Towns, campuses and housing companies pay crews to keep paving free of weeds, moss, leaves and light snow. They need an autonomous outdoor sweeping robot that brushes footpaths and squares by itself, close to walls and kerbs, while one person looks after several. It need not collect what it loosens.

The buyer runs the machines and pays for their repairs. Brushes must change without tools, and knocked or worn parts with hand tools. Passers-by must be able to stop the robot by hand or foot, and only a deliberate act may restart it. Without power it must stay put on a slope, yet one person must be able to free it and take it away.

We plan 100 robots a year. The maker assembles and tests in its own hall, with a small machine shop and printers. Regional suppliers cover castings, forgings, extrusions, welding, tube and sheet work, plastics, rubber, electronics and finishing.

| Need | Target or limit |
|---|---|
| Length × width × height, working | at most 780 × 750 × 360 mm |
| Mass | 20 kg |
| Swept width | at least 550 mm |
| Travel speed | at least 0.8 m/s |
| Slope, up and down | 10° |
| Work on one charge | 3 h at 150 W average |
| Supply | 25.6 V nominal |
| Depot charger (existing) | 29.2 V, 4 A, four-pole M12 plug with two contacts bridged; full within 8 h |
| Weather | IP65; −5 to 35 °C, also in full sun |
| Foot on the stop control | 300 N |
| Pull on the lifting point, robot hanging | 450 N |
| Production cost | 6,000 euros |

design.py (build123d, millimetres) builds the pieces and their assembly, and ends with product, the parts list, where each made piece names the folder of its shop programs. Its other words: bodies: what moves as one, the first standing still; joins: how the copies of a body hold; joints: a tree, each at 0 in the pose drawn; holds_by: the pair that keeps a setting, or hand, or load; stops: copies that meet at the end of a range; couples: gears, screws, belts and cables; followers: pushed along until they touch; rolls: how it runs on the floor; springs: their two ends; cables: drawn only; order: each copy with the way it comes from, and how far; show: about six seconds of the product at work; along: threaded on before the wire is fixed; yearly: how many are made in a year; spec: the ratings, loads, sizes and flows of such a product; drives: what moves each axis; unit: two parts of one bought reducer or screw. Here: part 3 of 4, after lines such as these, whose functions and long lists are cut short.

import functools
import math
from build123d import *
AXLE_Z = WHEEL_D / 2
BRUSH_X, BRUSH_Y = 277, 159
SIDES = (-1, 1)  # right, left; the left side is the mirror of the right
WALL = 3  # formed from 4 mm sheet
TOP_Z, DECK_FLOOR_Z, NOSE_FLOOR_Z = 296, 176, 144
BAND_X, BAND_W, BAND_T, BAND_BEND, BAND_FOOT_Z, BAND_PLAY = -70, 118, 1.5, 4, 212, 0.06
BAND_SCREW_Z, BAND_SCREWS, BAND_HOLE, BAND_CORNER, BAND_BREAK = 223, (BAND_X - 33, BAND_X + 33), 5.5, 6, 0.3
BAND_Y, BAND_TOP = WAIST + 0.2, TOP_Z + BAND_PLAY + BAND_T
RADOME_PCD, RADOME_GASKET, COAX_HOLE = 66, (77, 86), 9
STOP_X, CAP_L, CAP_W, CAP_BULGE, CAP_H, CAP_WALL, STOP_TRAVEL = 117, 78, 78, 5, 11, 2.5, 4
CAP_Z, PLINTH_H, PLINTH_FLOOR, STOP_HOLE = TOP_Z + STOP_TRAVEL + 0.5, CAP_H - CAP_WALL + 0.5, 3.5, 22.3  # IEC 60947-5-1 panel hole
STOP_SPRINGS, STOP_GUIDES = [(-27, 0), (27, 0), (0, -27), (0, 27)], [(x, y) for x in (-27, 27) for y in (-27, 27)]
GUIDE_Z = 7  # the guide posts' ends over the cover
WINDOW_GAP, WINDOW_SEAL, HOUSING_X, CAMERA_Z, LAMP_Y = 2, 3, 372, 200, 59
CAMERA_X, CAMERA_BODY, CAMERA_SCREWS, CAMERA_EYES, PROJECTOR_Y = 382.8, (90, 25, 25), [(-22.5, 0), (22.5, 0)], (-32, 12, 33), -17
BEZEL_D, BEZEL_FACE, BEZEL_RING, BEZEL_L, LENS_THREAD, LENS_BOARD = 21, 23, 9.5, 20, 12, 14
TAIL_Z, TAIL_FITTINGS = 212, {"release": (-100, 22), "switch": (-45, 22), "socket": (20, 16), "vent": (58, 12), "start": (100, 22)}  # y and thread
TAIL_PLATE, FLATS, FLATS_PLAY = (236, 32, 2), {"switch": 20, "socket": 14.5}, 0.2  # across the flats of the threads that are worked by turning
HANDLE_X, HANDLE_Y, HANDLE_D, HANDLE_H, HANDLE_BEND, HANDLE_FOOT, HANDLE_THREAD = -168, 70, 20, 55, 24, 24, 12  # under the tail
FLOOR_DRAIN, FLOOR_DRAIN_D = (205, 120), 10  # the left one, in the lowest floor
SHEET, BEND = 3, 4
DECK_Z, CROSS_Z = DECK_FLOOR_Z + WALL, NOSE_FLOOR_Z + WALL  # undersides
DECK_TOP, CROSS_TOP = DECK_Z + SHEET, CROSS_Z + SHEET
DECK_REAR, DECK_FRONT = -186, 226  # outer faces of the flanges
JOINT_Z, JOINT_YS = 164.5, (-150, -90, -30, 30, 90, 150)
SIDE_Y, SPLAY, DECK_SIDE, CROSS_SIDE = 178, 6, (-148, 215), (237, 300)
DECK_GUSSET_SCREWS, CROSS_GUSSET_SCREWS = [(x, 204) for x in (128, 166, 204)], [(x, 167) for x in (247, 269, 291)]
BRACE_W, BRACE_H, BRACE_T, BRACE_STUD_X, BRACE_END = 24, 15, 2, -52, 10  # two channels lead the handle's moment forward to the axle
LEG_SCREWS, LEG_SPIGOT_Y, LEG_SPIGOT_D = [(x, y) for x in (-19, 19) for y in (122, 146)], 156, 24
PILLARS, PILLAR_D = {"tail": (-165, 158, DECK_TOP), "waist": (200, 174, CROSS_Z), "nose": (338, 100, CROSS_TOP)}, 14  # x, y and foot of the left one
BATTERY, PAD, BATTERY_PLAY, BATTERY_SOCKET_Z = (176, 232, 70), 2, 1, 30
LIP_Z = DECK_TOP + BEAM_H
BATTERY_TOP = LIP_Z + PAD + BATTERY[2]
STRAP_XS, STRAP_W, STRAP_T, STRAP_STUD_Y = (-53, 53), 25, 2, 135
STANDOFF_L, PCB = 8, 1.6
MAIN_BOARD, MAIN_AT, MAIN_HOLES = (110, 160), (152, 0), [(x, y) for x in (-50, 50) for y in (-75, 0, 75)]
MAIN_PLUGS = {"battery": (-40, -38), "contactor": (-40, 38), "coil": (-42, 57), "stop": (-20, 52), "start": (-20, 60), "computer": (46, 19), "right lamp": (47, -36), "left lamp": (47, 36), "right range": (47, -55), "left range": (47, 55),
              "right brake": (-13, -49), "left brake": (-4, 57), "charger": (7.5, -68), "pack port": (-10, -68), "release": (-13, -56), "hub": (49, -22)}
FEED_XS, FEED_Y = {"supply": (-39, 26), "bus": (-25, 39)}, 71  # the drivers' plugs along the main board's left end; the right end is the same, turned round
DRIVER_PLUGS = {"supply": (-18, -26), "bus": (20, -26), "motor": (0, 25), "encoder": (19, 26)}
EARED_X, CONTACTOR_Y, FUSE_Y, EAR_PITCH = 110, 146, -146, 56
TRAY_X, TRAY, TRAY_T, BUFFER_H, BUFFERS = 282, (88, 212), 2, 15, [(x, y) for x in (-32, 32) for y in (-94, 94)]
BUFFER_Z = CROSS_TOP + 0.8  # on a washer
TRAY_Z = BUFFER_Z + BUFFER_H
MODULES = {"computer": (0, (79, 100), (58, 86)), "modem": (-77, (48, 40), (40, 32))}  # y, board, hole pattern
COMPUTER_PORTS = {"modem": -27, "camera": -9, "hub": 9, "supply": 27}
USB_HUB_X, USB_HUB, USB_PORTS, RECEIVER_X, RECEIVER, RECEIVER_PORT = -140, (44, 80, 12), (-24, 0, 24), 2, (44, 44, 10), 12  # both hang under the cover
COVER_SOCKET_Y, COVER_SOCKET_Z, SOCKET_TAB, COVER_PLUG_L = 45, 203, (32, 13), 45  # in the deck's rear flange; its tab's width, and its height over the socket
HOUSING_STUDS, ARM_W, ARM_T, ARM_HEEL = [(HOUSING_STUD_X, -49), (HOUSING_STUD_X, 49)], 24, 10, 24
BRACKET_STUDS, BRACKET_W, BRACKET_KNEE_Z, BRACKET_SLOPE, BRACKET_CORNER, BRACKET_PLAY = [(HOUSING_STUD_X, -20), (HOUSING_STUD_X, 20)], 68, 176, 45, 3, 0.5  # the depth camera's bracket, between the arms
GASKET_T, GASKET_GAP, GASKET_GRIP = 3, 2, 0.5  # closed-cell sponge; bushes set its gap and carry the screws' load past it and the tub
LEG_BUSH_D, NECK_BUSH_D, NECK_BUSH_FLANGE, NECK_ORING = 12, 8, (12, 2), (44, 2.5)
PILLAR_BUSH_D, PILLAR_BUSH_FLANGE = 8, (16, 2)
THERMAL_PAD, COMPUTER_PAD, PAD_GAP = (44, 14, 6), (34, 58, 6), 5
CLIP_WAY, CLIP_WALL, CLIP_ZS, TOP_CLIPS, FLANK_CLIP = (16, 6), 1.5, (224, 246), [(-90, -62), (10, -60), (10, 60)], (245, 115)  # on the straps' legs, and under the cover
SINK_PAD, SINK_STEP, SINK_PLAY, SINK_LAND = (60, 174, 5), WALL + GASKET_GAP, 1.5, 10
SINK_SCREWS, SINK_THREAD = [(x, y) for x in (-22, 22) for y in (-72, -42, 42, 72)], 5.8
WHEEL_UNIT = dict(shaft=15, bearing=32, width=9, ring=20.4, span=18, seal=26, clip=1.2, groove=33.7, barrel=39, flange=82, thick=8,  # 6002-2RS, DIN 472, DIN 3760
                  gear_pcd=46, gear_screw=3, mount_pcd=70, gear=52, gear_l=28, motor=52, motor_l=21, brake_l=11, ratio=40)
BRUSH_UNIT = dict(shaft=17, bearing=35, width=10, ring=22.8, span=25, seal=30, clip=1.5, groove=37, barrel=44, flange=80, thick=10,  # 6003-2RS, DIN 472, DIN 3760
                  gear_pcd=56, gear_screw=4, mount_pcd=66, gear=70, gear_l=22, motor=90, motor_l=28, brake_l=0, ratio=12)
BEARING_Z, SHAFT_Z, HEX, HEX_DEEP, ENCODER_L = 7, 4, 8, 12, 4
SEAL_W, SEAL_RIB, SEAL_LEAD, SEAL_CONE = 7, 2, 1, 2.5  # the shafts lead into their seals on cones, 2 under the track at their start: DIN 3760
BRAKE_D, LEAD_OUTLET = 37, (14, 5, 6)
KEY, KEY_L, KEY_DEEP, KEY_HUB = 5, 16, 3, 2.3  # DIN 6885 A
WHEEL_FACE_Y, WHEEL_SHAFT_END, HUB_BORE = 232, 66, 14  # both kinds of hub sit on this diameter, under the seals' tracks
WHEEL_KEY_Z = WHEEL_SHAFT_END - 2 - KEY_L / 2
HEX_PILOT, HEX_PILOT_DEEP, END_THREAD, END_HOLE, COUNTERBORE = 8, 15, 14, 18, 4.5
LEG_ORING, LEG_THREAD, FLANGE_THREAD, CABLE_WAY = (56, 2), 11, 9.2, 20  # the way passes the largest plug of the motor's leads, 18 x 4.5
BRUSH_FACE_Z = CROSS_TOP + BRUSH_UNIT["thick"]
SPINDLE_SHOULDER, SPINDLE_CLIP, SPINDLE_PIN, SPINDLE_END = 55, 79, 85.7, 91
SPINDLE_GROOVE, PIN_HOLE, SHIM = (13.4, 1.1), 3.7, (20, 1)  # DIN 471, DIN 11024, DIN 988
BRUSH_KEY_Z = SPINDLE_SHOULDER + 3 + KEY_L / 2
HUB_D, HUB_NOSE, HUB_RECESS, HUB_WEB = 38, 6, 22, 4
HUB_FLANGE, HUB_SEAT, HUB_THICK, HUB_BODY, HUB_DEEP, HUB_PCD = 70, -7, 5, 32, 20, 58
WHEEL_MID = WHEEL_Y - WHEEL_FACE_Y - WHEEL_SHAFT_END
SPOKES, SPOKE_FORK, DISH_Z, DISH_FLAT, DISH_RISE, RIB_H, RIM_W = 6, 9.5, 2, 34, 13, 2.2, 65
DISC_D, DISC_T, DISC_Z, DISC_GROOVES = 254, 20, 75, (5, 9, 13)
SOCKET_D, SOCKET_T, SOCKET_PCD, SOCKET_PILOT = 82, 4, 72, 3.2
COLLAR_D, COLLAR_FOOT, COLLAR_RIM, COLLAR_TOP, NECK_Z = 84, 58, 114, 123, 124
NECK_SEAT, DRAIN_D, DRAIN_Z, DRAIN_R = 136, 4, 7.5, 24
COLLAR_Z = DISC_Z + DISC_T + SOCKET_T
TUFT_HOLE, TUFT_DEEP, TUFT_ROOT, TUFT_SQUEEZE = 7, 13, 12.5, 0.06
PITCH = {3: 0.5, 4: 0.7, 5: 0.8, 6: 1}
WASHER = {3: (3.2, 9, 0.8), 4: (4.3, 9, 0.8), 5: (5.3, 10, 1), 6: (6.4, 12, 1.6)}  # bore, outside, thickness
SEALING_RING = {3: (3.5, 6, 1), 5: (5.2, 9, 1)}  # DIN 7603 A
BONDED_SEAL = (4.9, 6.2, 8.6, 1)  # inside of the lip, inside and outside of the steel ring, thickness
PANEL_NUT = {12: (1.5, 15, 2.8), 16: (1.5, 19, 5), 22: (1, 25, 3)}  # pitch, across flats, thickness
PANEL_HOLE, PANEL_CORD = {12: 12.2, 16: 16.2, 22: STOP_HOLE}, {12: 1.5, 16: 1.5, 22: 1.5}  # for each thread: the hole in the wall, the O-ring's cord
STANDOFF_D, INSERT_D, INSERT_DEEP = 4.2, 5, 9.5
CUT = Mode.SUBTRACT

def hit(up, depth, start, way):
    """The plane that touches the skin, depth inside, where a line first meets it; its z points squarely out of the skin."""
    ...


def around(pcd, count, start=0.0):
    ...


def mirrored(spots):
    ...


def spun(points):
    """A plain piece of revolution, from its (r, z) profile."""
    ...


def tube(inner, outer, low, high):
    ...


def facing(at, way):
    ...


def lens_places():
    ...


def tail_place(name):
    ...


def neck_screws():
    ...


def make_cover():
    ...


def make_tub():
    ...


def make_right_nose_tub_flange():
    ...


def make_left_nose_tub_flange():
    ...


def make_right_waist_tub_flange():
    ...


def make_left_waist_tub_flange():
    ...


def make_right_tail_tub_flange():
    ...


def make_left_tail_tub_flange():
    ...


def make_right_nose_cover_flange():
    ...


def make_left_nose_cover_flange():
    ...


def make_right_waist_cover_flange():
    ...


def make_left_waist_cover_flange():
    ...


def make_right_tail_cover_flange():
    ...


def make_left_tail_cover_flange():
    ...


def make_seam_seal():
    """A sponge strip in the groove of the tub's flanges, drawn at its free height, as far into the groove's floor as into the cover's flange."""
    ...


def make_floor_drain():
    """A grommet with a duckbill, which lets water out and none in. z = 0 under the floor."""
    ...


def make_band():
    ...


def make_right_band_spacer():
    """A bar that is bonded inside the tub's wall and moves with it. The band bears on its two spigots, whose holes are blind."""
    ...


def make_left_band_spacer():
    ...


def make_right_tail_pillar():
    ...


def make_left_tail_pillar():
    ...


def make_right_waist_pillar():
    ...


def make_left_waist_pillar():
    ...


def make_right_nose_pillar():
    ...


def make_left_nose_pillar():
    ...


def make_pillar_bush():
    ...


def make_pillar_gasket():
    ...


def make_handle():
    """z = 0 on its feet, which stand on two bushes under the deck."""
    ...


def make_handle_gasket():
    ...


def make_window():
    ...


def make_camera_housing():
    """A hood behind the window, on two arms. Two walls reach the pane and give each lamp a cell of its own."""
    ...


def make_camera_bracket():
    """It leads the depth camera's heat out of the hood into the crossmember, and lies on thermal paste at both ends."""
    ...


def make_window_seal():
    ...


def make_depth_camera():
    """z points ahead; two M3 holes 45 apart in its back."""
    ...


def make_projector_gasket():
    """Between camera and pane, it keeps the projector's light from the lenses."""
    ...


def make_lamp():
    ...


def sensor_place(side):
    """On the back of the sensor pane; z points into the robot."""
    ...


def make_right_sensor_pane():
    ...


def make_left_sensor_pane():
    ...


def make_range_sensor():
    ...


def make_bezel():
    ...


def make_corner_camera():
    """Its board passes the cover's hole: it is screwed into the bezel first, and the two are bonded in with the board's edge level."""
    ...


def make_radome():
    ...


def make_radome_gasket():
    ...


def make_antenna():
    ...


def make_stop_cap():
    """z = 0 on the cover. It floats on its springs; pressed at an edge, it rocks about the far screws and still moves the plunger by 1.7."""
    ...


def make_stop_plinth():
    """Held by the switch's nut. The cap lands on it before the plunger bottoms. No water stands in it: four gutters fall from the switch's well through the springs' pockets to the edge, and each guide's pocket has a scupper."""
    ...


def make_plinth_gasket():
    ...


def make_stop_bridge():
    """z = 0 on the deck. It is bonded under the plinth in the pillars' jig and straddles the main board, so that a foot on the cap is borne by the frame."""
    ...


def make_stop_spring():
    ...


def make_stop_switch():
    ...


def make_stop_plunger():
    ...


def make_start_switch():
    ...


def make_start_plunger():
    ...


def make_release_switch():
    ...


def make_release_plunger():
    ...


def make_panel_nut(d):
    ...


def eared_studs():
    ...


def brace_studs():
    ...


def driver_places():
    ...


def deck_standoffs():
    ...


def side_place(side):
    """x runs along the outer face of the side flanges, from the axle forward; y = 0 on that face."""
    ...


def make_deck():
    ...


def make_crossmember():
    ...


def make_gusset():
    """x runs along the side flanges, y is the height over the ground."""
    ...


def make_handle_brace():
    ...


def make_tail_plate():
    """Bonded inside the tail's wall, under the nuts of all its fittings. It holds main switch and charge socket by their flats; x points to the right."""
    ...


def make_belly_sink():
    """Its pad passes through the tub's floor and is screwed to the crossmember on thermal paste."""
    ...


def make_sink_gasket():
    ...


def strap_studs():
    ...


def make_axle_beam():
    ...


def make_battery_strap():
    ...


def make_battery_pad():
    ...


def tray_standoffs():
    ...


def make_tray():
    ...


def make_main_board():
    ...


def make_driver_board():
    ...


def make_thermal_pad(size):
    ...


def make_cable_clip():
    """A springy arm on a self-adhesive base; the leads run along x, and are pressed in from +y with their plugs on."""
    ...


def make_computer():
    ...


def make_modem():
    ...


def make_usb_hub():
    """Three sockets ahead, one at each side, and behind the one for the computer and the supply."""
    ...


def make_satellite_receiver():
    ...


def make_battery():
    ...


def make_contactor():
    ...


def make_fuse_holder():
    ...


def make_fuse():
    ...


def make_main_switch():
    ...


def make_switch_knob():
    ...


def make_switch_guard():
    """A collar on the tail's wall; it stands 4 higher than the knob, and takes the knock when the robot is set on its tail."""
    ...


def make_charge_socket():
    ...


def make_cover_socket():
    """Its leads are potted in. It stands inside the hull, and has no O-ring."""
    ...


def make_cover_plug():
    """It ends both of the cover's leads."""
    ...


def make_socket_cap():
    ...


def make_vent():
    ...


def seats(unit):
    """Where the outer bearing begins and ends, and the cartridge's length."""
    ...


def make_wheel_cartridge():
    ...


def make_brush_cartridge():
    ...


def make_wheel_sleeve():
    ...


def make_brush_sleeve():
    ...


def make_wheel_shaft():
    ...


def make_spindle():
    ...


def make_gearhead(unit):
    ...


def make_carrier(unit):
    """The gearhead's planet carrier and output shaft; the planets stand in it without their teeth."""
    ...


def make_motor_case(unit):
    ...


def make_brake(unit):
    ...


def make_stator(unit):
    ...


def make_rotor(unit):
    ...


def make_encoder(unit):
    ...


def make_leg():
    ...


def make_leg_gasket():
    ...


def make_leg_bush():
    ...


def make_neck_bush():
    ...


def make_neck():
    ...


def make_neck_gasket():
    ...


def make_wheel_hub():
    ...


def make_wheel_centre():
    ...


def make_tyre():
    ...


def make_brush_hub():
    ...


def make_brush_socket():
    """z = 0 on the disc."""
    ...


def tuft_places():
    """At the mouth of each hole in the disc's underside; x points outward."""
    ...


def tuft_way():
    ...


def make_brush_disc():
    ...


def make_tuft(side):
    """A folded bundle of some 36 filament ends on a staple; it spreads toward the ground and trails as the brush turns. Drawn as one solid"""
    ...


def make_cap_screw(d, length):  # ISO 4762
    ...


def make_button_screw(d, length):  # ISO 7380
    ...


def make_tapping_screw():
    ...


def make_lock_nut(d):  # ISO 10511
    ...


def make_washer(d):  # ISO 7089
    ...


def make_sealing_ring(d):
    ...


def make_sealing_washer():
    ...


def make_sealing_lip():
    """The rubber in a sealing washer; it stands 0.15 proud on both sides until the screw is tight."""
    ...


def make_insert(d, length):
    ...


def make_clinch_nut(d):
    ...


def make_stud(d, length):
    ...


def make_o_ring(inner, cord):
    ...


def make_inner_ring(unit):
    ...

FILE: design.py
def make_outer_ring(unit):
    r, inner, w = unit["bearing"] / 2, unit["ring"] / 2 + 0.05, unit["width"]
    return spun([(inner, 0.3), (r - 2.5, 0.3), (r - 2.5, 0), (r - 0.3, 0), (r, 0.3), (r, w - 0.3), (r - 0.3, w), (r - 2.5, w), (r - 2.5, w - 0.3), (inner, w - 0.3)])

def make_lip_seal(unit):
    """Air side, with the dust lip, on z = 0."""
    r, h, w = unit["shaft"] / 2, (unit["seal"] - unit["shaft"]) / 2, SEAL_W
    ring = [(0.93, 0), (1, 0.1), (1, 0.9), (0.93, 1), (0.76, 1), (0.72, 0.95), (0.72, 0.28)]
    lip = [(0.3, 0.28), (0.25, 0.42), (0.3, 0.56), (0.41, 0.66), (0.3, 0.76), (0.36, 0.8), (0.36, 0.88), (0.3, 0.95), (0.23, 0.95), (0, 0.72), (0.205, 0.28), (0, 0.1), (0.04, 0.04), (0.22, 0.1), (0.22, 0)]
    return spun([(r + a * h, b * w) for a, b in ring] + [(r + a * w, b * w) for a, b in lip])


def make_bore_circlip(unit):
    r = unit["groove"] / 2
    with BuildPart() as clip:
        with BuildSketch():
            Circle(r)
            with Locations((0, -0.65)):
                Circle(r - 2.6, mode=CUT)
            with Locations((-5.8, 3.6 - r), (5.8, 3.6 - r)):
                Circle(2.5)
                Circle(1.25, mode=CUT)
            Circle(r, mode=Mode.INTERSECT)
            Rectangle(6.7, 2 * r, align=(Align.CENTER, Align.MAX), mode=CUT)
        extrude(amount=unit["clip"])
    return clip.part


def make_shaft_circlip():
    r = SPINDLE_GROOVE[0] / 2
    with BuildPart() as clip:
        with BuildSketch():
            with Locations((0, 0.4)):
                Circle(r + 1.7)
            with Locations((-3.3, -r - 1), (3.3, -r - 1)):
                Circle(1.75)
                Circle(0.85, mode=CUT)
            Circle(r, mode=CUT)
            Rectangle(3.3, 3 * r, align=(Align.CENTER, Align.MAX), mode=CUT)
        extrude(amount=1)
    return clip.part


def make_key():
    with BuildPart() as key:
        with BuildSketch():
            SlotOverall(KEY_L, KEY)
        extrude(amount=KEY)
        chamfer(key.edges().group_by(Axis.Z)[0] + key.edges().group_by(Axis.Z)[-1], 0.3)
    return key.part


def make_r_clip():
    wire, length = 3.2, 60
    grip, loop, bend, y = (HUB_BORE + wire) / 2 + 0.05, 2.4 * wire, 2 * wire, 3.2 * wire
    x = math.sqrt((grip + bend) ** 2 - y ** 2)
    back = -x - math.sqrt((bend + loop) ** 2 - (y - loop) ** 2)
    f, g, tip = loop / (loop + bend), grip / (grip + bend), length + back - loop - wire / 2
    with BuildPart() as clip:
        with BuildLine() as path:
            Line((tip, 0), (back, 0))
            a = TangentArc((back, 0), (back + f * (-x - back), loop + f * (y - loop)), tangent=(-1, 0))
            b = TangentArc(a @ 1, (-g * x, g * y), tangent=a % 1)
            c = TangentArc(b @ 1, (g * x, g * y), tangent=b % 1)
            TangentArc(c @ 1, (x + 0.77 * bend, y - 0.64 * bend), tangent=c % 1)
        with BuildSketch(Plane((tip, 0, 0), z_dir=(-1, 0, 0))):
            Circle(wire / 2)
        sweep(path=path.line)
    return clip.part


def make_buffer_plate():
    return spun([(2, 0), (7.2, 0), (7.2, 1.5), (3.1, 1.5), (3.1, 5.5), (0, 5.5), (0, 4.5), (2, 4.5)])


def make_buffer_rubber():
    h = BUFFER_H
    return spun([(3.12, 1.5), (7.5, 1.5), (7.5, h - 1.5), (3.12, h - 1.5), (3.12, h - 5.52), (0, h - 5.52), (0, 5.52), (3.12, 5.52)])


# ================================================================ places
HERE, FLIP, MIDDLE = Location(), Rot(180, 0, 0), [(0, 0)]
WHEELS = [Location(Plane((0, side * WHEEL_FACE_Y, AXLE_Z), x_dir=(-side, 0, 0), z_dir=(0, side, 0))) for side in SIDES]
HUBS = [wheel * Pos(0, 0, WHEEL_SHAFT_END) for wheel in WHEELS]
AXES = [Pos(BRUSH_X, side * BRUSH_Y, 0) for side in SIDES]
BRUSHES = [axis * Pos(0, 0, BRUSH_FACE_Z) * FLIP for axis in AXES]
STOP, RADOME, TRAY_AT = Pos(STOP_X, 0, TOP_Z), Pos(BAND_X, 0, TOP_Z), Pos(TRAY_X, 0, 0)
CAMERA, SINK = Location(Plane((CAMERA_X, 0, CAMERA_Z), x_dir=(0, 1, 0), z_dir=(1, 0, 0))), Pos(BRUSH_X, 0, CROSS_Z)
BOARD_Z, MODULE_Z, BEAM_TOP, SQUEEZE = DECK_Z + STANDOFF_L, TRAY_Z + STANDOFF_L, DECK_TOP + SHEET, (GASKET_T - GASKET_GAP) / 2
BUSH_Z, STRAP_SIDE, PILLAR_SEAT = NECK_SEAT - NECK_BUSH_FLANGE[1], BATTERY[1] / 2 + BATTERY_PLAY + STRAP_T, GASKET_GAP + PILLAR_BUSH_FLANGE[1]
STRAP_CLIPS = [Location(Plane((x, side * STRAP_SIDE, z), x_dir=(-side, 0, 0), z_dir=(0, side, 0))) for x in STRAP_XS for side in SIDES for z in CLIP_ZS]
GUSSETS = [side_place(side) * Pos(0, (1 + side) * SHEET / 2) * Rot(90, 0, 0) for side in SIDES]
GUSSET_SCREWS = [side_place(side) * facing((x, 0, z), (0, side, 0)) for side in SIDES for x, z in DECK_GUSSET_SCREWS + CROSS_GUSSET_SCREWS]  # z points out of the flanges' outer face
HANDLE, HANDLE_FEET = Pos(HANDLE_X, 0, DECK_FLOOR_Z - GASKET_GAP), mirrored([(HANDLE_X, HANDLE_Y)])
COVER_SOCKET = Location(Plane((DECK_REAR + SHEET, COVER_SOCKET_Y, COVER_SOCKET_Z), x_dir=(0, 1, 0), z_dir=(1, 0, 0)))


def on(frames, z=0.0, spots=MIDDLE, turn=HERE):
    return [frame * Pos(x, y, z) * turn for frame in frames for x, y in spots]


def at(z, spots, turn=HERE):
    return on([HERE], z, spots, turn)


def each(piece, places):
    return [place * piece for place in places]


def bearing_places(frames, unit):
    return [frame * Pos(0, 0, z) for frame in frames for z in (BEARING_Z, seats(unit)[0])]


def key_places(frames, d, z):
    return [frame * Location(Plane((d / 2 - KEY_DEEP, 0, z), x_dir=(0, 0, 1), z_dir=(1, 0, 0))) for frame in frames]


def band_places(y):
    return [facing((x, side * y, BAND_SCREW_Z), (0, side, 0)) for side in SIDES for x in BAND_SCREWS]


@functools.cache
def flank_clip(side):
    """Under the cover's flank, on the way from a nose camera to the stop bridge."""
    p = hit(1, WALL + 0.25, (FLANK_CLIP[0], side * FLANK_CLIP[1], TOP_Z), (0, 0, -1))  # its corners touch the hollow wall
    return Plane(p.origin, x_dir=Vector(0, -1, 0).cross(p.z_dir), z_dir=-p.z_dir)


def pillar_feet(names=PILLARS):
    return [Pos(PILLARS[name][0], side * PILLARS[name][1], PILLARS[name][2]) for name in names for side in SIDES]


def under_floor(feet, gap):
    return [Pos(p.X, p.Y, (DECK_FLOOR_Z if p.X < 0 else NOSE_FLOOR_Z) - gap) * FLIP for p in (foot.position for foot in feet)]


if __name__ == "__main__":
    tail, lenses = {name: Location(tail_place(name)) for name in TAIL_FITTINGS}, [Location(place) for place in lens_places()]
    feet, inside, sealed = pillar_feet(), Pos(0, 0, -WALL) * FLIP, {d: Pos(0, 0, 0.375 * cord) for d, cord in PANEL_CORD.items()}
    on_plate = inside * Pos(0, 0, TAIL_PLATE[2])
    assembly = Compound(children=[
        # shell
        make_tub(),  # Tub-1
        make_cover(),  # Cover-1
        make_right_nose_tub_flange(),  # Right nose tub flange-1
        make_left_nose_tub_flange(),  # Left nose tub flange-1
        make_right_waist_tub_flange(),  # Right waist tub flange-1
        make_left_waist_tub_flange(),  # Left waist tub flange-1
        make_right_tail_tub_flange(),  # Right tail tub flange-1
        make_left_tail_tub_flange(),  # Left tail tub flange-1
        make_right_nose_cover_flange(),  # Right nose cover flange-1
        make_left_nose_cover_flange(),  # Left nose cover flange-1
        make_right_waist_cover_flange(),  # Right waist cover flange-1
        make_left_waist_cover_flange(),  # Left waist cover flange-1
        make_right_tail_cover_flange(),  # Right tail cover flange-1
        make_left_tail_cover_flange(),  # Left tail cover flange-1
        make_seam_seal(),  # Seam seal-1
        *each(make_floor_drain(), at(NOSE_FLOOR_Z, mirrored([FLOOR_DRAIN]))),  # Floor drain
        Pos(BAND_X, 0, 0) * make_band(),  # Band-1
        Pos(BAND_X, 0, 0) * make_right_band_spacer(),  # Right band spacer-1
        Pos(BAND_X, 0, 0) * make_left_band_spacer(),  # Left band spacer-1
        *each(make_button_screw(4, 8), band_places(BAND_Y + BAND_T)),  # Band screw
        *each(make_insert(4, 8), band_places(BAND_Y)),  # Band insert
        feet[0] * make_right_tail_pillar(),  # Right tail pillar-1
        feet[1] * make_left_tail_pillar(),  # Left tail pillar-1
        feet[2] * make_right_waist_pillar(),  # Right waist pillar-1
        feet[3] * make_left_waist_pillar(),  # Left waist pillar-1
        feet[4] * make_right_nose_pillar(),  # Right nose pillar-1
        feet[5] * make_left_nose_pillar(),  # Left nose pillar-1
        *each(make_insert(4, 8), on(feet, turn=FLIP)),  # Pillar insert
        *each(make_pillar_bush(), under_floor(feet, -WALL)),  # Pillar bush
        *each(make_pillar_gasket(), under_floor(feet, -SQUEEZE)),  # Pillar gasket
        *each(make_sealing_washer(), under_floor(feet, PILLAR_SEAT)),  # Sealing washer
        *each(make_sealing_lip(), under_floor(feet, PILLAR_SEAT)),  # Sealing lip
        *each(make_button_screw(4, 20), under_floor(pillar_feet(["tail", "nose"]), PILLAR_SEAT + BONDED_SEAL[3])),  # Long pillar screw
        *each(make_button_screw(4, 16), under_floor(pillar_feet(["waist"]), PILLAR_SEAT + BONDED_SEAL[3])),  # Short pillar screw
        HANDLE * make_handle(),  # Handle-1
        *each(make_handle_gasket(), at(DECK_FLOOR_Z - GASKET_GAP - SQUEEZE, HANDLE_FEET)),  # Handle gasket
        *each(make_handle_brace(), at(DECK_TOP, mirrored([((HANDLE_X + BRACE_STUD_X) / 2, HANDLE_Y)]))),  # Handle brace
        *each(make_cap_screw(6, 20), at(DECK_TOP + BRACE_T, HANDLE_FEET)),  # Handle screw
        # window, cameras and sensors
        make_window(),  # Window-1
        make_window_seal(),  # Window seal-1
        make_camera_housing(),  # Camera housing-1
        make_camera_bracket(),  # Camera bracket-1
        CAMERA * make_depth_camera(),  # Depth camera-1
        *each(make_button_screw(3, 14), on([CAMERA], HOUSING_X - CAMERA_X, CAMERA_SCREWS, FLIP)),  # Camera screw
        CAMERA * Pos(PROJECTOR_Y, 0, CAMERA_BODY[2] - 0.3) * make_projector_gasket(),  # Projector gasket-1
        *each(make_lamp(), on([CAMERA], HOUSING_X + 3 - CAMERA_X, [(side * LAMP_Y, 0) for side in SIDES])),  # Lamp
        *each(make_stud(4, 20), at(CROSS_Z, HOUSING_STUDS + BRACKET_STUDS)),  # Housing stud
        *each(make_washer(4), at(CROSS_TOP + ARM_T, HOUSING_STUDS) + at(CROSS_TOP + SHEET, BRACKET_STUDS)),  # Housing washer
        *each(make_lock_nut(4), at(CROSS_TOP + ARM_T + WASHER[4][2], HOUSING_STUDS) + at(CROSS_TOP + SHEET + WASHER[4][2], BRACKET_STUDS)),  # Housing nut
        *each(make_bezel(), lenses),  # Bezel
        *each(make_corner_camera(), lenses),  # Corner camera
        *each(make_o_ring(12, PANEL_CORD[12]), on(lenses, 2 - BEZEL_L, turn=sealed[12])),  # Lens O-ring
        make_right_sensor_pane(),  # Right sensor pane-1
        make_left_sensor_pane(),  # Left sensor pane-1
        *each(make_range_sensor(), [Location(sensor_place(side)) for side in SIDES]),  # Range sensor
        # antenna and stop button
        RADOME * make_radome(),  # Radome-1
        RADOME * make_antenna(),  # Antenna-1
        RADOME * Pos(0, 0, -SQUEEZE) * make_radome_gasket(),  # Radome gasket-1
        *each(make_insert(4, 8), on([RADOME], 0, around(RADOME_PCD, 3), FLIP)),  # Radome insert
        *each(make_washer(4), on([RADOME], -WALL, around(RADOME_PCD, 3), FLIP)),  # Radome washer
        *each(make_button_screw(4, 12), on([RADOME], -WALL - WASHER[4][2], around(RADOME_PCD, 3), FLIP)),  # Radome screw
        STOP * make_stop_plinth(),  # Stop plinth-1
        STOP * Pos(0, 0, -SQUEEZE) * make_plinth_gasket(),  # Plinth gasket-1
        Pos(STOP_X, 0, DECK_TOP) * make_stop_bridge(),  # Stop bridge-1
        STOP * make_stop_cap(),  # Stop cap-1
        STOP * Pos(0, 0, PLINTH_FLOOR) * make_stop_switch(),  # Stop switch-1
        STOP * Pos(0, 0, PLINTH_FLOOR) * make_stop_plunger(),  # Stop plunger-1
        STOP * Pos(0, 0, PLINTH_FLOOR) * sealed[22] * make_o_ring(22, PANEL_CORD[22]),  # Stop O-ring-1
        STOP * inside * make_panel_nut(22),  # Stop nut-1
        *each(make_stop_spring(), on([STOP], PLINTH_FLOOR, STOP_SPRINGS)),  # Stop spring
        *each(make_insert(3, 4), on([STOP], GUIDE_Z, STOP_GUIDES, FLIP)),  # Guide insert
        *each(make_washer(3), on([STOP], GUIDE_Z, STOP_GUIDES, FLIP)),  # Guide washer
        *each(make_button_screw(3, 6), on([STOP], GUIDE_Z - WASHER[3][2], STOP_GUIDES, FLIP)),  # Guide screw
        # tail fittings
        tail["socket"] * Pos(TAIL_FITTINGS["socket"][0], 0, 0) * inside * make_tail_plate(),  # Tail plate-1
        tail["switch"] * make_main_switch(),  # Main switch-1
        tail["switch"] * make_switch_knob(),  # Switch knob-1
        tail["switch"] * sealed[22] * make_o_ring(22, PANEL_CORD[22]),  # Switch O-ring-1
        tail["switch"] * on_plate * make_panel_nut(22),  # Switch nut-1
        tail["switch"] * Pos(0, 0, 0.08) * make_switch_guard(),  # Switch guard-1
        tail["start"] * make_start_switch(),  # Start switch-1
        tail["start"] * make_start_plunger(),  # Start plunger-1
        tail["start"] * sealed[22] * make_o_ring(22, PANEL_CORD[22]),  # Start O-ring-1
        tail["start"] * on_plate * make_panel_nut(22),  # Start nut-1
        tail["release"] * make_release_switch(),  # Release switch-1
        tail["release"] * make_release_plunger(),  # Release plunger-1
        tail["release"] * sealed[22] * make_o_ring(22, PANEL_CORD[22]),  # Release O-ring-1
        tail["release"] * on_plate * make_panel_nut(22),  # Release nut-1
        tail["vent"] * make_vent(),  # Vent-1
        tail["vent"] * sealed[12] * make_o_ring(12, PANEL_CORD[12]),  # Vent O-ring-1
        tail["vent"] * on_plate * make_panel_nut(12),  # Vent nut-1
        tail["socket"] * make_charge_socket(),  # Charge socket-1
        tail["socket"] * make_socket_cap(),  # Socket cap-1
        tail["socket"] * sealed[16] * make_o_ring(16, PANEL_CORD[16]),  # Socket O-ring-1
        tail["socket"] * on_plate * make_panel_nut(16),  # Socket nut-1
        # frame
        make_deck(),  # Deck-1
        make_crossmember(),  # Crossmember-1
        *each(make_clinch_nut(5), [facing((DECK_FRONT + SHEET, y, JOINT_Z), (1, 0, 0)) for y in JOINT_YS]),  # Frame nut
        *each(make_cap_screw(5, 10), [facing((DECK_FRONT - SHEET, y, JOINT_Z), (-1, 0, 0)) for y in JOINT_YS]),  # Frame screw
        *each(make_gusset(), GUSSETS),  # Gusset
        *each(make_clinch_nut(5), on(GUSSET_SCREWS, SHEET)),  # Gusset nut
        *each(make_button_screw(5, 8), on(GUSSET_SCREWS, -SHEET, turn=FLIP)),  # Gusset screw
        Pos(0, 0, DECK_TOP) * make_axle_beam(),  # Axle beam-1
        SINK * make_belly_sink(),  # Belly sink-1
        SINK * Pos(0, 0, -SINK_STEP - SQUEEZE) * make_sink_gasket(),  # Sink gasket-1
        *each(make_cap_screw(3, 8), on([SINK], SHEET, SINK_SCREWS)),  # Sink screw
        # supply
        Pos(0, 0, LIP_Z + PAD) * make_battery(),  # Battery-1
        *each(make_battery_pad(), [Pos(x, 0, z - 0.5) for z in (LIP_Z, BATTERY_TOP) for x in STRAP_XS]),  # Battery pad
        *each(make_battery_strap(), [Pos(x, 0, LIP_Z) for x in STRAP_XS]),  # Battery strap
        *each(make_stud(5, 12), at(LIP_Z - SHEET, strap_studs())),  # Strap stud
        *each(make_lock_nut(5), at(LIP_Z + STRAP_T, strap_studs())),  # Strap nut
        *each(make_cable_clip(), STRAP_CLIPS),  # Cable clip
        Pos(EARED_X, CONTACTOR_Y, DECK_TOP) * make_contactor(),  # Contactor-1
        Pos(EARED_X, FUSE_Y, DECK_TOP) * make_fuse_holder(),  # Fuse holder-1
        Pos(EARED_X, FUSE_Y, DECK_TOP + 14) * make_fuse(),  # Fuse-1
        *each(make_stud(4, 12), at(DECK_Z, eared_studs() + brace_studs())),  # Deck stud
        *each(make_lock_nut(4), [*at(DECK_TOP + 3, eared_studs()), *at(DECK_TOP + BRACE_T, brace_studs())]),  # Deck nut
        # the cover's harness
        Pos(USB_HUB_X, 0, TOP_Z) * inside * make_usb_hub(),  # USB hub-1
        Pos(RECEIVER_X, 0, TOP_Z) * inside * make_satellite_receiver(),  # Satellite receiver-1
        *each(make_cable_clip(), [*at(TOP_Z, TOP_CLIPS, inside), *(Location(flank_clip(side)) for side in SIDES)]),  # Cover clip
        COVER_SOCKET * make_cover_socket(),  # Cover socket-1
        COVER_SOCKET * Pos(0, 0, -SHEET) * FLIP * make_panel_nut(16),  # Cover socket nut-1
        COVER_SOCKET * make_cover_plug(),  # Cover plug-1
        # boards
        Pos(*MAIN_AT, BOARD_Z) * make_main_board(),  # Main board-1
        *each(make_driver_board(), driver_places()),  # Driver board
        *each(make_thermal_pad(THERMAL_PAD), on(driver_places(), (SHEET - STANDOFF_L - THERMAL_PAD[2]) / 2)),  # Thermal pad
        *each(tube(3, STANDOFF_D, 0, STANDOFF_L), at(DECK_Z, deck_standoffs())),  # Deck standoff
        *each(make_button_screw(3, 6), at(BOARD_Z + PCB, deck_standoffs())),  # Board screw
        *each(make_stud(4, 8), on([TRAY_AT], CROSS_Z, BUFFERS)),  # Buffer stud
        *each(make_washer(4), on([TRAY_AT], CROSS_TOP, BUFFERS)),  # Buffer washer
        *each(make_buffer_plate(), on([TRAY_AT], BUFFER_Z, BUFFERS)),  # Buffer foot
        *each(make_buffer_rubber(), on([TRAY_AT], BUFFER_Z, BUFFERS)),  # Buffer rubber
        *each(make_buffer_plate(), on([TRAY_AT], TRAY_Z, BUFFERS, FLIP)),  # Buffer head
        Pos(TRAY_X, 0, TRAY_Z) * make_tray(),  # Tray-1
        *each(make_button_screw(4, 6), on([TRAY_AT], TRAY_Z + TRAY_T, BUFFERS)),  # Tray screw
        *each(tube(3, STANDOFF_D, 0, STANDOFF_L), on([TRAY_AT], TRAY_Z, tray_standoffs())),  # Tray standoff
        Pos(TRAY_X, MODULES["computer"][0], MODULE_Z) * make_computer(),  # Computer-1
        Pos(TRAY_X, MODULES["computer"][0], CROSS_TOP + (PAD_GAP - COMPUTER_PAD[2]) / 2) * make_thermal_pad(COMPUTER_PAD),  # Computer pad-1
        Pos(TRAY_X, MODULES["modem"][0], MODULE_Z) * make_modem(),  # Modem-1
        *each(make_button_screw(3, 6), on([TRAY_AT], MODULE_Z + PCB, tray_standoffs())),  # Module screw
        # wheel drives
        *each(make_leg(), WHEELS),  # Leg
        *each(make_leg_gasket(), [Pos(0, 0, DECK_FLOOR_Z - GASKET_GAP - SQUEEZE) * Rot(0, 0, 90 - 90 * side) for side in SIDES]),  # Leg gasket
        *each(make_leg_bush(), at(DECK_Z, mirrored(LEG_SCREWS) + HANDLE_FEET, FLIP)),  # Leg bush
        *each(make_cap_screw(6, 20), at(BEAM_TOP, mirrored(LEG_SCREWS))),  # Leg screw
        *each(make_o_ring(*LEG_ORING), on(WHEELS, -0.375 * LEG_ORING[1])),  # Leg O-ring
        *each(make_wheel_cartridge(), WHEELS),  # Wheel cartridge
        *each(make_cap_screw(4, 16), on(WHEELS, WHEEL_UNIT["thick"], around(WHEEL_UNIT["mount_pcd"], 4, 45))),  # Cartridge screw
        *each(make_lip_seal(WHEEL_UNIT), on(WHEELS, seats(WHEEL_UNIT)[2] - SEAL_LEAD, turn=FLIP)),  # Wheel seal
        *each(make_outer_ring(WHEEL_UNIT), bearing_places(WHEELS, WHEEL_UNIT)),  # Wheel outer ring
        *each(make_inner_ring(WHEEL_UNIT), bearing_places(WHEELS, WHEEL_UNIT)),  # Wheel inner ring
        *each(make_wheel_sleeve(), on(WHEELS, BEARING_Z + WHEEL_UNIT["width"])),  # Wheel sleeve
        *each(make_bore_circlip(WHEEL_UNIT), on(WHEELS, BEARING_Z - WHEEL_UNIT["clip"])),  # Wheel circlip
        *each(make_wheel_shaft(), WHEELS),  # Wheel shaft
        *each(make_gearhead(WHEEL_UNIT), WHEELS),  # Wheel gearhead
        *each(make_carrier(WHEEL_UNIT), WHEELS),  # Wheel carrier
        *each(make_motor_case(WHEEL_UNIT), WHEELS),  # Wheel motor case
        *each(make_stator(WHEEL_UNIT), WHEELS),  # Wheel stator
        *each(make_rotor(WHEEL_UNIT), WHEELS),  # Wheel rotor
        *each(make_brake(WHEEL_UNIT), WHEELS),  # Wheel brake
        *each(make_encoder(WHEEL_UNIT), WHEELS),  # Wheel encoder
        *each(make_sealing_ring(3), on(WHEELS, WHEEL_UNIT["thick"], around(WHEEL_UNIT["gear_pcd"], 4))),  # Gear screw ring
        *each(make_cap_screw(3, 14), on(WHEELS, WHEEL_UNIT["thick"] + SEALING_RING[3][2], around(WHEEL_UNIT["gear_pcd"], 4))),  # Wheel gear screw
        # wheels
        *each(make_key(), key_places(WHEELS, HUB_BORE, WHEEL_KEY_Z)),  # Wheel key
        *each(make_wheel_hub(), HUBS),  # Wheel hub
        *each(make_wheel_centre(), HUBS),  # Wheel centre
        *each(make_tyre(), on(HUBS, WHEEL_MID)),  # Tyre
        *each(make_insert(4, 8), on(HUBS, HUB_SEAT, around(HUB_PCD, SPOKES, 30), FLIP)),  # Hub insert
        *each(make_cap_screw(4, 12), on(HUBS, HUB_SEAT - HUB_THICK, around(HUB_PCD, SPOKES, 30), FLIP)),  # Hub screw
        *each(make_washer(6), on(HUBS, HUB_WEB)),  # Axle washer
        *each(make_button_screw(6, 16), on(HUBS, HUB_WEB + WASHER[6][2])),  # Axle screw
        # brush drives
        *each(make_brush_cartridge(), BRUSHES),  # Brush cartridge
        *each(make_lip_seal(BRUSH_UNIT), on(BRUSHES, seats(BRUSH_UNIT)[2] - SEAL_LEAD, turn=FLIP)),  # Brush seal
        *each(make_outer_ring(BRUSH_UNIT), bearing_places(BRUSHES, BRUSH_UNIT)),  # Brush outer ring
        *each(make_inner_ring(BRUSH_UNIT), bearing_places(BRUSHES, BRUSH_UNIT)),  # Brush inner ring
        *each(make_brush_sleeve(), on(BRUSHES, BEARING_Z + BRUSH_UNIT["width"])),  # Brush sleeve
        *each(make_bore_circlip(BRUSH_UNIT), on(BRUSHES, BEARING_Z - BRUSH_UNIT["clip"])),  # Brush circlip
        *each(make_spindle(), BRUSHES),  # Spindle
        *each(make_gearhead(BRUSH_UNIT), BRUSHES),  # Brush gearhead
        *each(make_carrier(BRUSH_UNIT), BRUSHES),  # Brush carrier
        *each(make_motor_case(BRUSH_UNIT), on(BRUSHES, turn=Rot(0, 0, 90))),  # Brush motor case
        *each(make_stator(BRUSH_UNIT), BRUSHES),  # Brush stator
        *each(make_rotor(BRUSH_UNIT), BRUSHES),  # Brush rotor
        *each(make_encoder(BRUSH_UNIT), BRUSHES),  # Brush encoder
        *each(make_cap_screw(4, 12), on(BRUSHES, BRUSH_UNIT["thick"] - COUNTERBORE, around(BRUSH_UNIT["gear_pcd"], 4))),  # Brush gear screw
        *each(make_neck(), on(AXES, NECK_Z)),  # Neck
        *each(make_neck_gasket(), on(AXES, NOSE_FLOOR_Z - GASKET_GAP - SQUEEZE)),  # Neck gasket
        *each(make_o_ring(*NECK_ORING), on(AXES, NOSE_FLOOR_Z - GASKET_GAP - 0.8 * NECK_ORING[1])),  # Neck O-ring
        *each(make_neck_bush(), at(CROSS_Z, neck_screws(), FLIP)),  # Neck bush
        *each(make_sealing_ring(5), at(BUSH_Z, neck_screws(), FLIP)),  # Neck screw ring
        *each(make_cap_screw(5, 25), at(BUSH_Z - SEALING_RING[5][2], neck_screws(), FLIP)),  # Neck screw

        # brushes
        *each(tube(HUB_BORE, SHIM[0], 0, SHIM[1]), on(BRUSHES, SPINDLE_SHOULDER - SHIM[1])),  # Hub shim
        *each(make_key(), key_places(BRUSHES, HUB_BORE, BRUSH_KEY_Z)),  # Brush key
        *each(make_brush_hub(), on(AXES, COLLAR_Z)),  # Brush hub
        *each(make_shaft_circlip(), on(BRUSHES, SPINDLE_CLIP)),  # Hub circlip
        *each(make_brush_socket(), on(AXES, DISC_Z + DISC_T)),  # Brush socket
        *each(make_brush_disc(), on(AXES, DISC_Z)),  # Brush disc
        *each(make_tapping_screw(), on(AXES, COLLAR_Z, around(SOCKET_PCD, 6))),  # Socket screw
        *each(make_r_clip(), on(BRUSHES, SPINDLE_PIN)),  # Brush clip
        *each(make_tuft(-1), [AXES[0] * Pos(0, 0, DISC_Z) * place for place in tuft_places()]),  # Right tuft
        *each(make_tuft(1), [AXES[1] * Pos(0, 0, DISC_Z) * place for place in tuft_places()]),  # Left tuft
    ])


# ================================================================ product
UP, DOWN, AHEAD, BACK = (0, 0, 1), (0, 0, -1), (1, 0, 0), (-1, 0, 0)
HANDS = list(zip((1, 2), SIDES, ("right", "left")))
TUFTS, A2 = len(tuft_places()), "stainless steel"
STOP_SWITCH = "push button switch 22 mm, two normally closed contacts 24 V 2 A that open after 1 mm of 4.5, IP67"
START_SWITCH = "push button switch 22 mm, flush, one normally open contact 24 V 2 A, IP67"
RELEASE_SWITCH = "push button switch 22 mm, flush, momentary, two normally open contacts 24 V 2 A, IP67"
MAIN_SWITCH = "rotary battery switch 32 V 40 A, body M22 x 1 with two flats, IP67"
SEALING_WASHER = "bonded sealing washer for M4, 4.9 x 8.6 x 1, stainless steel with a nitrile lip"
PILLAR_NAMES = [f"{hand.title()} {name} pillar" for name in PILLARS for _, _, hand in HANDS]
FLANGE_NAMES = {shell: [f"{hand.title()} {end} {shell.lower()} flange" for end in PILLARS for _, _, hand in HANDS] for shell in ("Tub", "Cover")}
COVER_CLIPS = len(TOP_CLIPS) + len(SIDES)


def copies(name, count, lot=1):
    """The names of the first, second ... lot of so many copies."""
    return [f"{name}-{count * (lot - 1) + k + 1}" for k in range(count)]


def one(n, *names):
    return [f"{name}-{n}" for name in names]


def xyz(v, digits=3):
    return [round(c, digits) + 0.0 for c in v]


def made(name, material, finish, **more):
    return {name: {"folder": name.lower().replace(" ", "_"), "material": material, "finish": finish, **more}}


def bought(names, what, finish=None, material=None, grams=None, **more):
    words = {"bought": what, "finish": finish, "material": material, "grams": grams, **more}
    return {name: {k: v for k, v in words.items() if v is not None} for name in names.split(", ")}


def thread(male, d, pitch, start, end, spots=MIDDLE):
    return [{"male": male, "d": d, "pitch": pitch, "from": xyz((x, y, start)), "to": xyz((x, y, end))} for x, y in spots]


def panel_nut(names, d, grams):
    pitch, flats, thick = PANEL_NUT[d]
    return bought(names, f"thin panel nut M{d}x{pitch}, hexagon {flats}, {thick} thick, brass", "nickel", "brass", grams, threads=thread(False, d, pitch, 0, thick))


def gearmotor(kind, unit, what, grams):
    parts = {"gearhead": "steel", "carrier": "steel", "motor case": "aluminium", "stator": "copper", "rotor": "steel", "encoder": "black plastic", "brake": "steel"}
    pieces = {k: v for (part, finish), g in zip(parts.items(), grams) for k, v in bought(f"{kind} {part}", what, finish, "PA6" if part == "encoder" else finish, g).items()}
    pieces[f"{kind} gearhead"]["threads"] = thread(False, unit["gear_screw"], PITCH[unit["gear_screw"]], 0, -8.5, around(unit["gear_pcd"], 4))
    return pieces


def put(names, way=None, travel=40, **more):
    return {"put": [names] if isinstance(names, str) else names, **({"from": xyz(way, 5), "travel": travel} if way else {}), **more}


def group(name, steps, way=None, travel=40, **more):
    return [{"group": name, "steps": steps}, put("@" + name, way, travel, **more)]


def motor_parts(kind, n):
    return one(n, *(f"{kind} {part}" for part in ("gearhead", "carrier", "motor case", "stator", "rotor", "encoder", *["brake"] * (kind == "Wheel"))))


def drive_steps(kind, n, shaft, out):
    """The shaft with its bearings, circlip and gearmotor go into the cartridge from its flange. The seal comes from outside, in sight, over a fitting sleeve on the hub's seat, and is changed the same way."""
    rings = [[f"{kind} {ring} ring-{2 * n - 1 + k}" for ring in ("inner", "outer")] for k in (0, 1)]
    return [put(f"{kind} cartridge-{n}"),
            *group(f"{kind} shaft {n}", [put(f"{shaft}-{n}"), put(rings[0], -out, 20), put(f"{kind} sleeve-{n}", out, 80), put(rings[1], out, 70)], -out, 100),
            put(f"{kind} circlip-{n}", -out, 15), put(f"{kind} seal-{n}", out, 50), put(motor_parts(kind, n), -out, 25), *[put(copies("Gear screw ring", 4, n), out, 55)] * (kind == "Wheel"), put(copies(f"{kind} gear screw", 4, n), out, 55)]


def leg_steps(n, side):
    """The motor's three plugs are passed up through the spigot, one at a time, before the drive is pushed home."""
    out = Vector(0, side, 0)
    steps = [put(f"Leg-{n}"), put(f"Leg O-ring-{n}", out, 10), *group(f"wheel drive {n}", drive_steps("Wheel", n, "Wheel shaft", out), out, 75),
             put(copies("Cartridge screw", 4, n), out, 70), put(f"Leg gasket-{n}", UP, 20), put(copies("Leg bush", 4, n), UP, 20)]
    return [*group(f"leg {n}", steps, DOWN, 30), put(copies("Leg screw", 4, n), UP, 60)]


def neck_steps(n):
    neck = [put(f"Neck-{n}"), put(f"Neck O-ring-{n}", UP, 10), put(copies("Neck bush", 4, n), DOWN, 30), put(f"Neck gasket-{n}", UP, 12)]
    return [*group(f"brush drive {n}", drive_steps("Brush", n, "Spindle", Vector(DOWN)), UP, 140), *group(f"neck {n}", neck, DOWN, 85),
            put(copies("Neck screw ring", 4, n), DOWN, 85), put(copies("Neck screw", 4, n), DOWN, 85)]


def wheel_steps(n, side):
    out = Vector(0, side, 0)
    steps = [put(f"Wheel centre-{n}"), put(f"Tyre-{n}", in_place="poured"),  # it is pressed and cured onto the centre in its mould
             put(copies("Hub insert", SPOKES, n), -out, 45), put(f"Wheel hub-{n}", -out, 50), put(copies("Hub screw", SPOKES, n), -out, 45)]
    return [put(f"Wheel key-{n}", (-side, 0, 0), 10), *group(f"wheel {n}", steps, out, 70), put(f"Axle washer-{n}", out, 30), put(f"Axle screw-{n}", out, 45)]


def brush_steps(n, hand):
    tufts = [put(name, (place * Pos(tuft_way())).position - place.position, TUFT_DEEP + 1) for name, place in zip(copies(f"{hand.title()} tuft", TUFTS), tuft_places())]
    steps = [put(f"Brush disc-{n}"), put(f"Brush socket-{n}", UP, 25), put(copies("Socket screw", 6, n), UP, 20), *tufts]
    return [put(f"Hub shim-{n}", DOWN, 45), put(f"Brush key-{n}", AHEAD, 10), put(f"Brush hub-{n}", DOWN, 60), put(f"Hub circlip-{n}", DOWN, 15), *group(f"brush {n}", steps, DOWN, 35), put(f"Brush clip-{n}", BACK, 30)]


def tail_steps():
    out = tail_place("switch").z_dir
    fittings = {"Switch": ["Main switch-1", "Switch knob-1"], "Start": ["Start switch-1", "Start plunger-1"], "Release": ["Release switch-1", "Release plunger-1"], "Vent": "Vent-1", "Socket": "Charge socket-1"}
    steps = [step for name, fitting in fittings.items() for step in (*group(name.lower(), [put(fitting), put(f"{name} O-ring-1", -out, 42)], out, 42), put(f"{name} nut-1", -out, 40))]
    return [put("Tail plate-1", -out, 20), *steps, put("Socket cap-1", out, 15), put("Switch guard-1", out, 20)]


def frame_steps():
    cross = [put("Crossmember-1"), put(copies("Housing stud", 4) + copies("Buffer stud", 4), DOWN, 20), put(copies("Frame nut", len(JOINT_YS)), AHEAD, 10)]
    steps = [put("Deck-1"), put(copies("Deck standoff", len(deck_standoffs())) + copies("Deck stud", 6), DOWN, 15), *group("crossmember", cross, AHEAD, 20), put(copies("Frame screw", len(JOINT_YS)), BACK, 20)]
    for n, side, _ in HANDS:
        out, count = Vector(0, side, 0).rotate(Axis.Z, side * SPLAY), len(GUSSET_SCREWS) // 2
        steps += [*group(f"gusset {n}", [put(f"Gusset-{n}"), put(copies("Gusset nut", count, n), out, 10)], out, 15), put(copies("Gusset screw", count, n), -out, 15)]
    return [*steps, put("Cover socket-1", AHEAD, 25), put("Cover socket nut-1", BACK, 20)]


def cover_steps():
    button = [put("Stop plinth-1"), *group("stop switch", [put(["Stop switch-1", "Stop plunger-1"]), put("Stop O-ring-1", DOWN, 40)], UP, 50), put(copies("Stop spring", 4), UP, 15),
              *group("stop cap", [put("Stop cap-1"), put(copies("Guide insert", 4), DOWN, 10)], UP, 20), put(copies("Guide washer", 4), DOWN, 10), put(copies("Guide screw", 4), DOWN, 15), put("Plinth gasket-1", DOWN, 40)]
    radome = [put("Radome-1"), put(copies("Radome insert", 3), DOWN, 12), put("Radome gasket-1", DOWN, 8)]
    return [put("Cover-1"), *(put(name, DOWN, 30) for name in one(1, *FLANGE_NAMES["Cover"])), *(step for k, name in enumerate(PILLAR_NAMES) for step in group(name, [put(name + "-1"), put(f"Pillar insert-{k + 1}", DOWN, 12)], DOWN, 60)),
            *(step for n, lens in enumerate(lens_places(), 1) for step in group(f"lens {n}", [put(f"Bezel-{n}"), put(f"Lens O-ring-{n}", -lens.z_dir, 8), put(f"Corner camera-{n}", -lens.z_dir, 22)], lens.z_dir, 32)),
            put("Stop bridge-1", DOWN, 120), *group("stop button", button, UP, 45), put("Stop nut-1", DOWN, 120), put("Antenna-1", UP, 20), *group("radome", radome, UP, 25),
            put(copies("Radome washer", 3), DOWN, 20), put(copies("Radome screw", 3), DOWN, 25), put(["USB hub-1", "Satellite receiver-1", *copies("Cover clip", COVER_CLIPS)], DOWN, 20)]


ORDER = [
    put("Tub-1"), *(put(name, UP, 30) for name in one(1, *FLANGE_NAMES["Tub"])), put(copies("Floor drain", 2), DOWN, 10), *tail_steps(),
    *(step for n, side, hand in HANDS for step in group(f"{hand} pane", [put(f"{hand.title()} sensor pane-1"), put(f"Range sensor-{n}", sensor_place(side).z_dir, 15)], BACK, 30)),
    *(step for n, side, hand in HANDS for step in group(f"{hand} band spacer", [put(f"{hand.title()} band spacer-1"), put(copies("Band insert", 2, n), (0, side, 0), 12)], path=[[0, -side * 25, 0], [0, 0, 40]])),
    *group("frame", frame_steps(), UP, 110),
    put(["Contactor-1", "Fuse holder-1", *copies("Handle brace", 2)], UP, 30), put(copies("Deck nut", 6), UP, 45), *group("axle beam", [put("Axle beam-1"), put(copies("Strap stud", 4), DOWN, 15)], UP, 70),
    *group("handle", [put("Handle-1"), put(copies("Handle gasket", 2), UP, 10), put(copies("Leg bush", 2, 5), UP, 10)], DOWN, 30), put(copies("Handle screw", 2), UP, 60),
    *(step for n, side, _ in HANDS for step in (*leg_steps(n, side), *neck_steps(n))),
    *group("belly sink", [put("Belly sink-1"), put("Sink gasket-1", UP, 10)], DOWN, 80), put(copies("Sink screw", len(SINK_SCREWS)), UP, 70), put("Computer pad-1", UP, 70),
    put(copies("Thermal pad", 4), UP, 60), put(["Main board-1", *copies("Driver board", 4)], UP, 60), put(copies("Board screw", len(deck_standoffs())), UP, 60),
    *group("front camera", [put("Camera housing-1"), put("Camera bracket-1", DOWN, 65), put("Depth camera-1", AHEAD, 45), put(copies("Camera screw", 2), BACK, 18), put("Projector gasket-1", AHEAD, 10), put(copies("Lamp", 2), AHEAD, 45), put("Window seal-1", AHEAD, 20), put("Window-1", AHEAD, 15)], UP, 60),
    put(copies("Housing washer", 4) + copies("Buffer washer", 4), UP, 70), put(copies("Housing nut", 4), UP, 70),
    *(put(one(k + 1, "Buffer foot", "Buffer rubber", "Buffer head"), UP, 60) for k in range(len(BUFFERS))),
    *group("tray", [put("Tray-1"), put(copies("Tray standoff", len(tray_standoffs())), DOWN, 12), put(["Computer-1", "Modem-1"], UP, 25), put(copies("Module screw", len(tray_standoffs())), UP, 40)], UP, 60),
    put(copies("Tray screw", len(BUFFERS)), UP, 60),
    put(copies("Battery pad", 2), UP, 70), put("Battery-1", UP, 70), put(copies("Battery pad", 2, 2), UP, 10), put(copies("Battery strap", 2), UP, 90), put(copies("Strap nut", 4), UP, 85),
    *(put(name, Plane(place).z_dir, 12) for name, place in zip(copies("Cable clip", len(STRAP_CLIPS)), STRAP_CLIPS)), put("Fuse-1", UP, 40),
    put("Seam seal-1", UP, 30), put("Cover plug-1", AHEAD, 15),  # in plain sight, while the cover lies beside the tub on its service loop
    *group("cover", cover_steps(), UP, 130), put(copies("Pillar gasket", len(PILLAR_NAMES)), DOWN, 15), put(copies("Pillar bush", len(PILLAR_NAMES)), DOWN, 15), *(put(one(k + 1, "Sealing washer", "Sealing lip"), DOWN, 15) for k in range(len(PILLAR_NAMES))),
    put(copies("Long pillar screw", 4) + copies("Short pillar screw", 2), DOWN, 25),
    put("Band-1", UP, 115), *(put(copies("Band screw", 2, n), (0, side, 0), 30) for n, side, _ in HANDS),
    *(step for n, side, hand in HANDS for step in (*wheel_steps(n, side), *brush_steps(n, hand)))]


def joined(names, other, how):
    return [[name, other, how] for name in names]


def side_joins(n, hand):
    joins = [*joined(copies("Hub insert", SPOKES, n), f"Wheel centre-{n}", "press"),
             [f"Tyre-{n}", f"Wheel centre-{n}", "overmould"],
             *joined(copies(f"{hand.title()} tuft", TUFTS), f"Brush disc-{n}", "press"),  # each is held by a wire staple that cuts into the wall of its hole
             [f"{hand.title()} band spacer-1", "Tub-1", "glue"], *joined(copies("Band insert", 2, n), f"{hand.title()} band spacer-1", "press"),
             *joined(copies("Gusset nut", len(GUSSET_SCREWS) // 2, n), f"Gusset-{n}", "press"), *joined(copies("Cable clip", len(STRAP_CLIPS) // 2, n), f"Battery strap-{n}", "glue"),
             [f"Lamp-{n}", "Camera housing-1", "glue"], [f"{hand.title()} sensor pane-1", "Tub-1", "glue"], [f"Range sensor-{n}", f"{hand.title()} sensor pane-1", "glue"]]
    for kind, shaft in (("Wheel", "Wheel shaft"), ("Brush", "Spindle")):
        joins += [*joined(copies(f"{kind} inner ring", 2, n), f"{shaft}-{n}", "press"), *joined([*copies(f"{kind} outer ring", 2, n), f"{kind} seal-{n}"], f"{kind} cartridge-{n}", "press")]
    return joins


def lead(d, colour, *points):
    """A cable in the body along a line of straights, with its corners rounded."""
    spots = [Vector(p) for p in points]
    ways, runs = [(b - a).normalized() for a, b in zip(spots, spots[1:])], [(b - a).length for a, b in zip(spots, spots[1:])]
    wanted = [0, *(5 * d * math.tan(math.radians(a.get_angle(b)) / 2) for a, b in zip(ways, ways[1:])), 0]
    share = [min(1, 0.98 * run / (a + b)) for run, a, b in zip(runs, wanted, wanted[1:])]
    through = [(spots[0], ways[0])]
    for k, corner in enumerate(spots[1:-1]):
        cut = wanted[k + 1] * min(share[k], share[k + 1])
        through += [(corner - ways[k] * cut, ways[k]), (corner + ways[k + 1] * cut, ways[k + 1])]
    return {"d": d, "finish": colour + " rubber", "through": [["body", xyz(p, 1), xyz(way, 3)] for p, way in [*through, (spots[-1], ways[-1])]]}


def over(point, z):
    return Vector(Vector(point).X, Vector(point).Y, z)


def hoop(d, colour, a, b, z, *between):
    """Up out of one plug, along at a height, and down into another."""
    return lead(d, colour, a, *(over(p, z) for p in (a, *between, b)), b)


def main_plug(spot, shift=0):
    return Vector(*MAIN_AT, BOARD_Z + PCB) + Vector(*MAIN_PLUGS.get(spot, spot)) + (0, shift, 0)


def feed_spot(name, side, k):
    """On the main board, for the rear (k = 0) or front driver of a side."""
    return side * FEED_XS[name][k if side > 0 else 1 - k], side * FEED_Y


def driver_plug(n, k, name):
    return (driver_places()[2 * n - 2 + k] * Pos(*DRIVER_PLUGS[name], PCB)).position


def lane(side, slot, x):
    """A point of a lead that runs beside the pack. Each clip on the straps takes four, counted from below."""
    return Vector(x, side * (STRAP_SIDE + CLIP_WALL + CLIP_WAY[1] / 2), CLIP_ZS[slot // 4] - 5.5 + 4 * (slot % 4))


def by_lane(d, colour, plug, side, slot, end, *rest):
    """Up out of a plug, under the stop bridge and behind its leg, then back along the pack as far as end."""
    corner = lane(side, slot, BATTERY[0] / 2 + 11)
    rise = [over(plug, corner.Z), (corner.X, side * (78 - slot), corner.Z)] if slot else [over(plug, corner.Z - 14), (corner.X, side * 82, corner.Z)]
    return lead(d, colour, plug, *rise, corner, lane(side, slot, end), *rest)


def into(frame, x, y, deep, run):
    """The last two points of a lead that ends at the back of a fitting."""
    return [frame.from_local_coords((x, y, -deep - k * run)) for k in (1, 0)]


def computer_port(name):
    return Vector(TRAY_X - MODULES["computer"][1][0] / 2 + 7, COMPUTER_PORTS[name], MODULE_Z + 16)


def axis_cables(n, side, hand):
    """Supply and bus to the two drivers of one side, and the motors' flying leads, which plug in there; the brake's plugs into the main board."""
    cables = []
    for slot, (d, colour, name) in enumerate([(5, "red", "supply"), (3, "grey", "bus")][::side]):
        end = driver_plug(n, 0, name)
        cables += [by_lane(d, colour, main_plug(feed_spot(name, side, 0)), side, slot, -88, over(end, lane(side, slot, 0).Z), end), hoop(d, colour, main_plug(feed_spot(name, side, 1)), driver_plug(n, 1, name), BOARD_Z + 26)]
    back, top = side * (WHEEL_FACE_Y - WHEEL_UNIT["gear_l"] - WHEEL_UNIT["motor_l"] - LEAD_OUTLET[2] + 1), AXLE_Z + WHEEL_UNIT["motor"] / 2 - 2 - LEAD_OUTLET[1] / 2
    down_leg = lambda x, z: [(x, side * (LEG_SPIGOT_Y + 4), z), (x, side * (LEG_SPIGOT_Y + 4), DECK_FLOOR_Z - 12), (x, back, top)]
    for (d, colour, name), x, z in zip([(5, "black", "motor"), (3, "grey", "encoder")][::-side], (-4.5, 0), (217, 224)):  # the nearer plug takes the inner way
        cables.append(lead(d, colour, driver_plug(n, 0, name), over(driver_plug(n, 0, name), z), *down_leg(x, z)))
    cables.append(by_lane(2.5, "blue", main_plug(f"{hand} brake"), side, 3, 30, *down_leg(4.5, lane(side, 3, 0).Z)))
    outlet = Vector(BRUSH_X - BRUSH_UNIT["motor"] / 2 + 2 + LEAD_OUTLET[1] / 2, side * BRUSH_Y, BRUSH_FACE_Z + BRUSH_UNIT["gear_l"] + BRUSH_UNIT["motor_l"] + LEAD_OUTLET[2])
    return [*cables, hoop(5, "black", driver_plug(n, 1, "motor"), outlet + (0, side * 3, 0), outlet.Z + 24 + side * 4), hoop(3, "grey", driver_plug(n, 1, "encoder"), outlet - (0, side * 5, 0), outlet.Z + 24 - side * 4)]
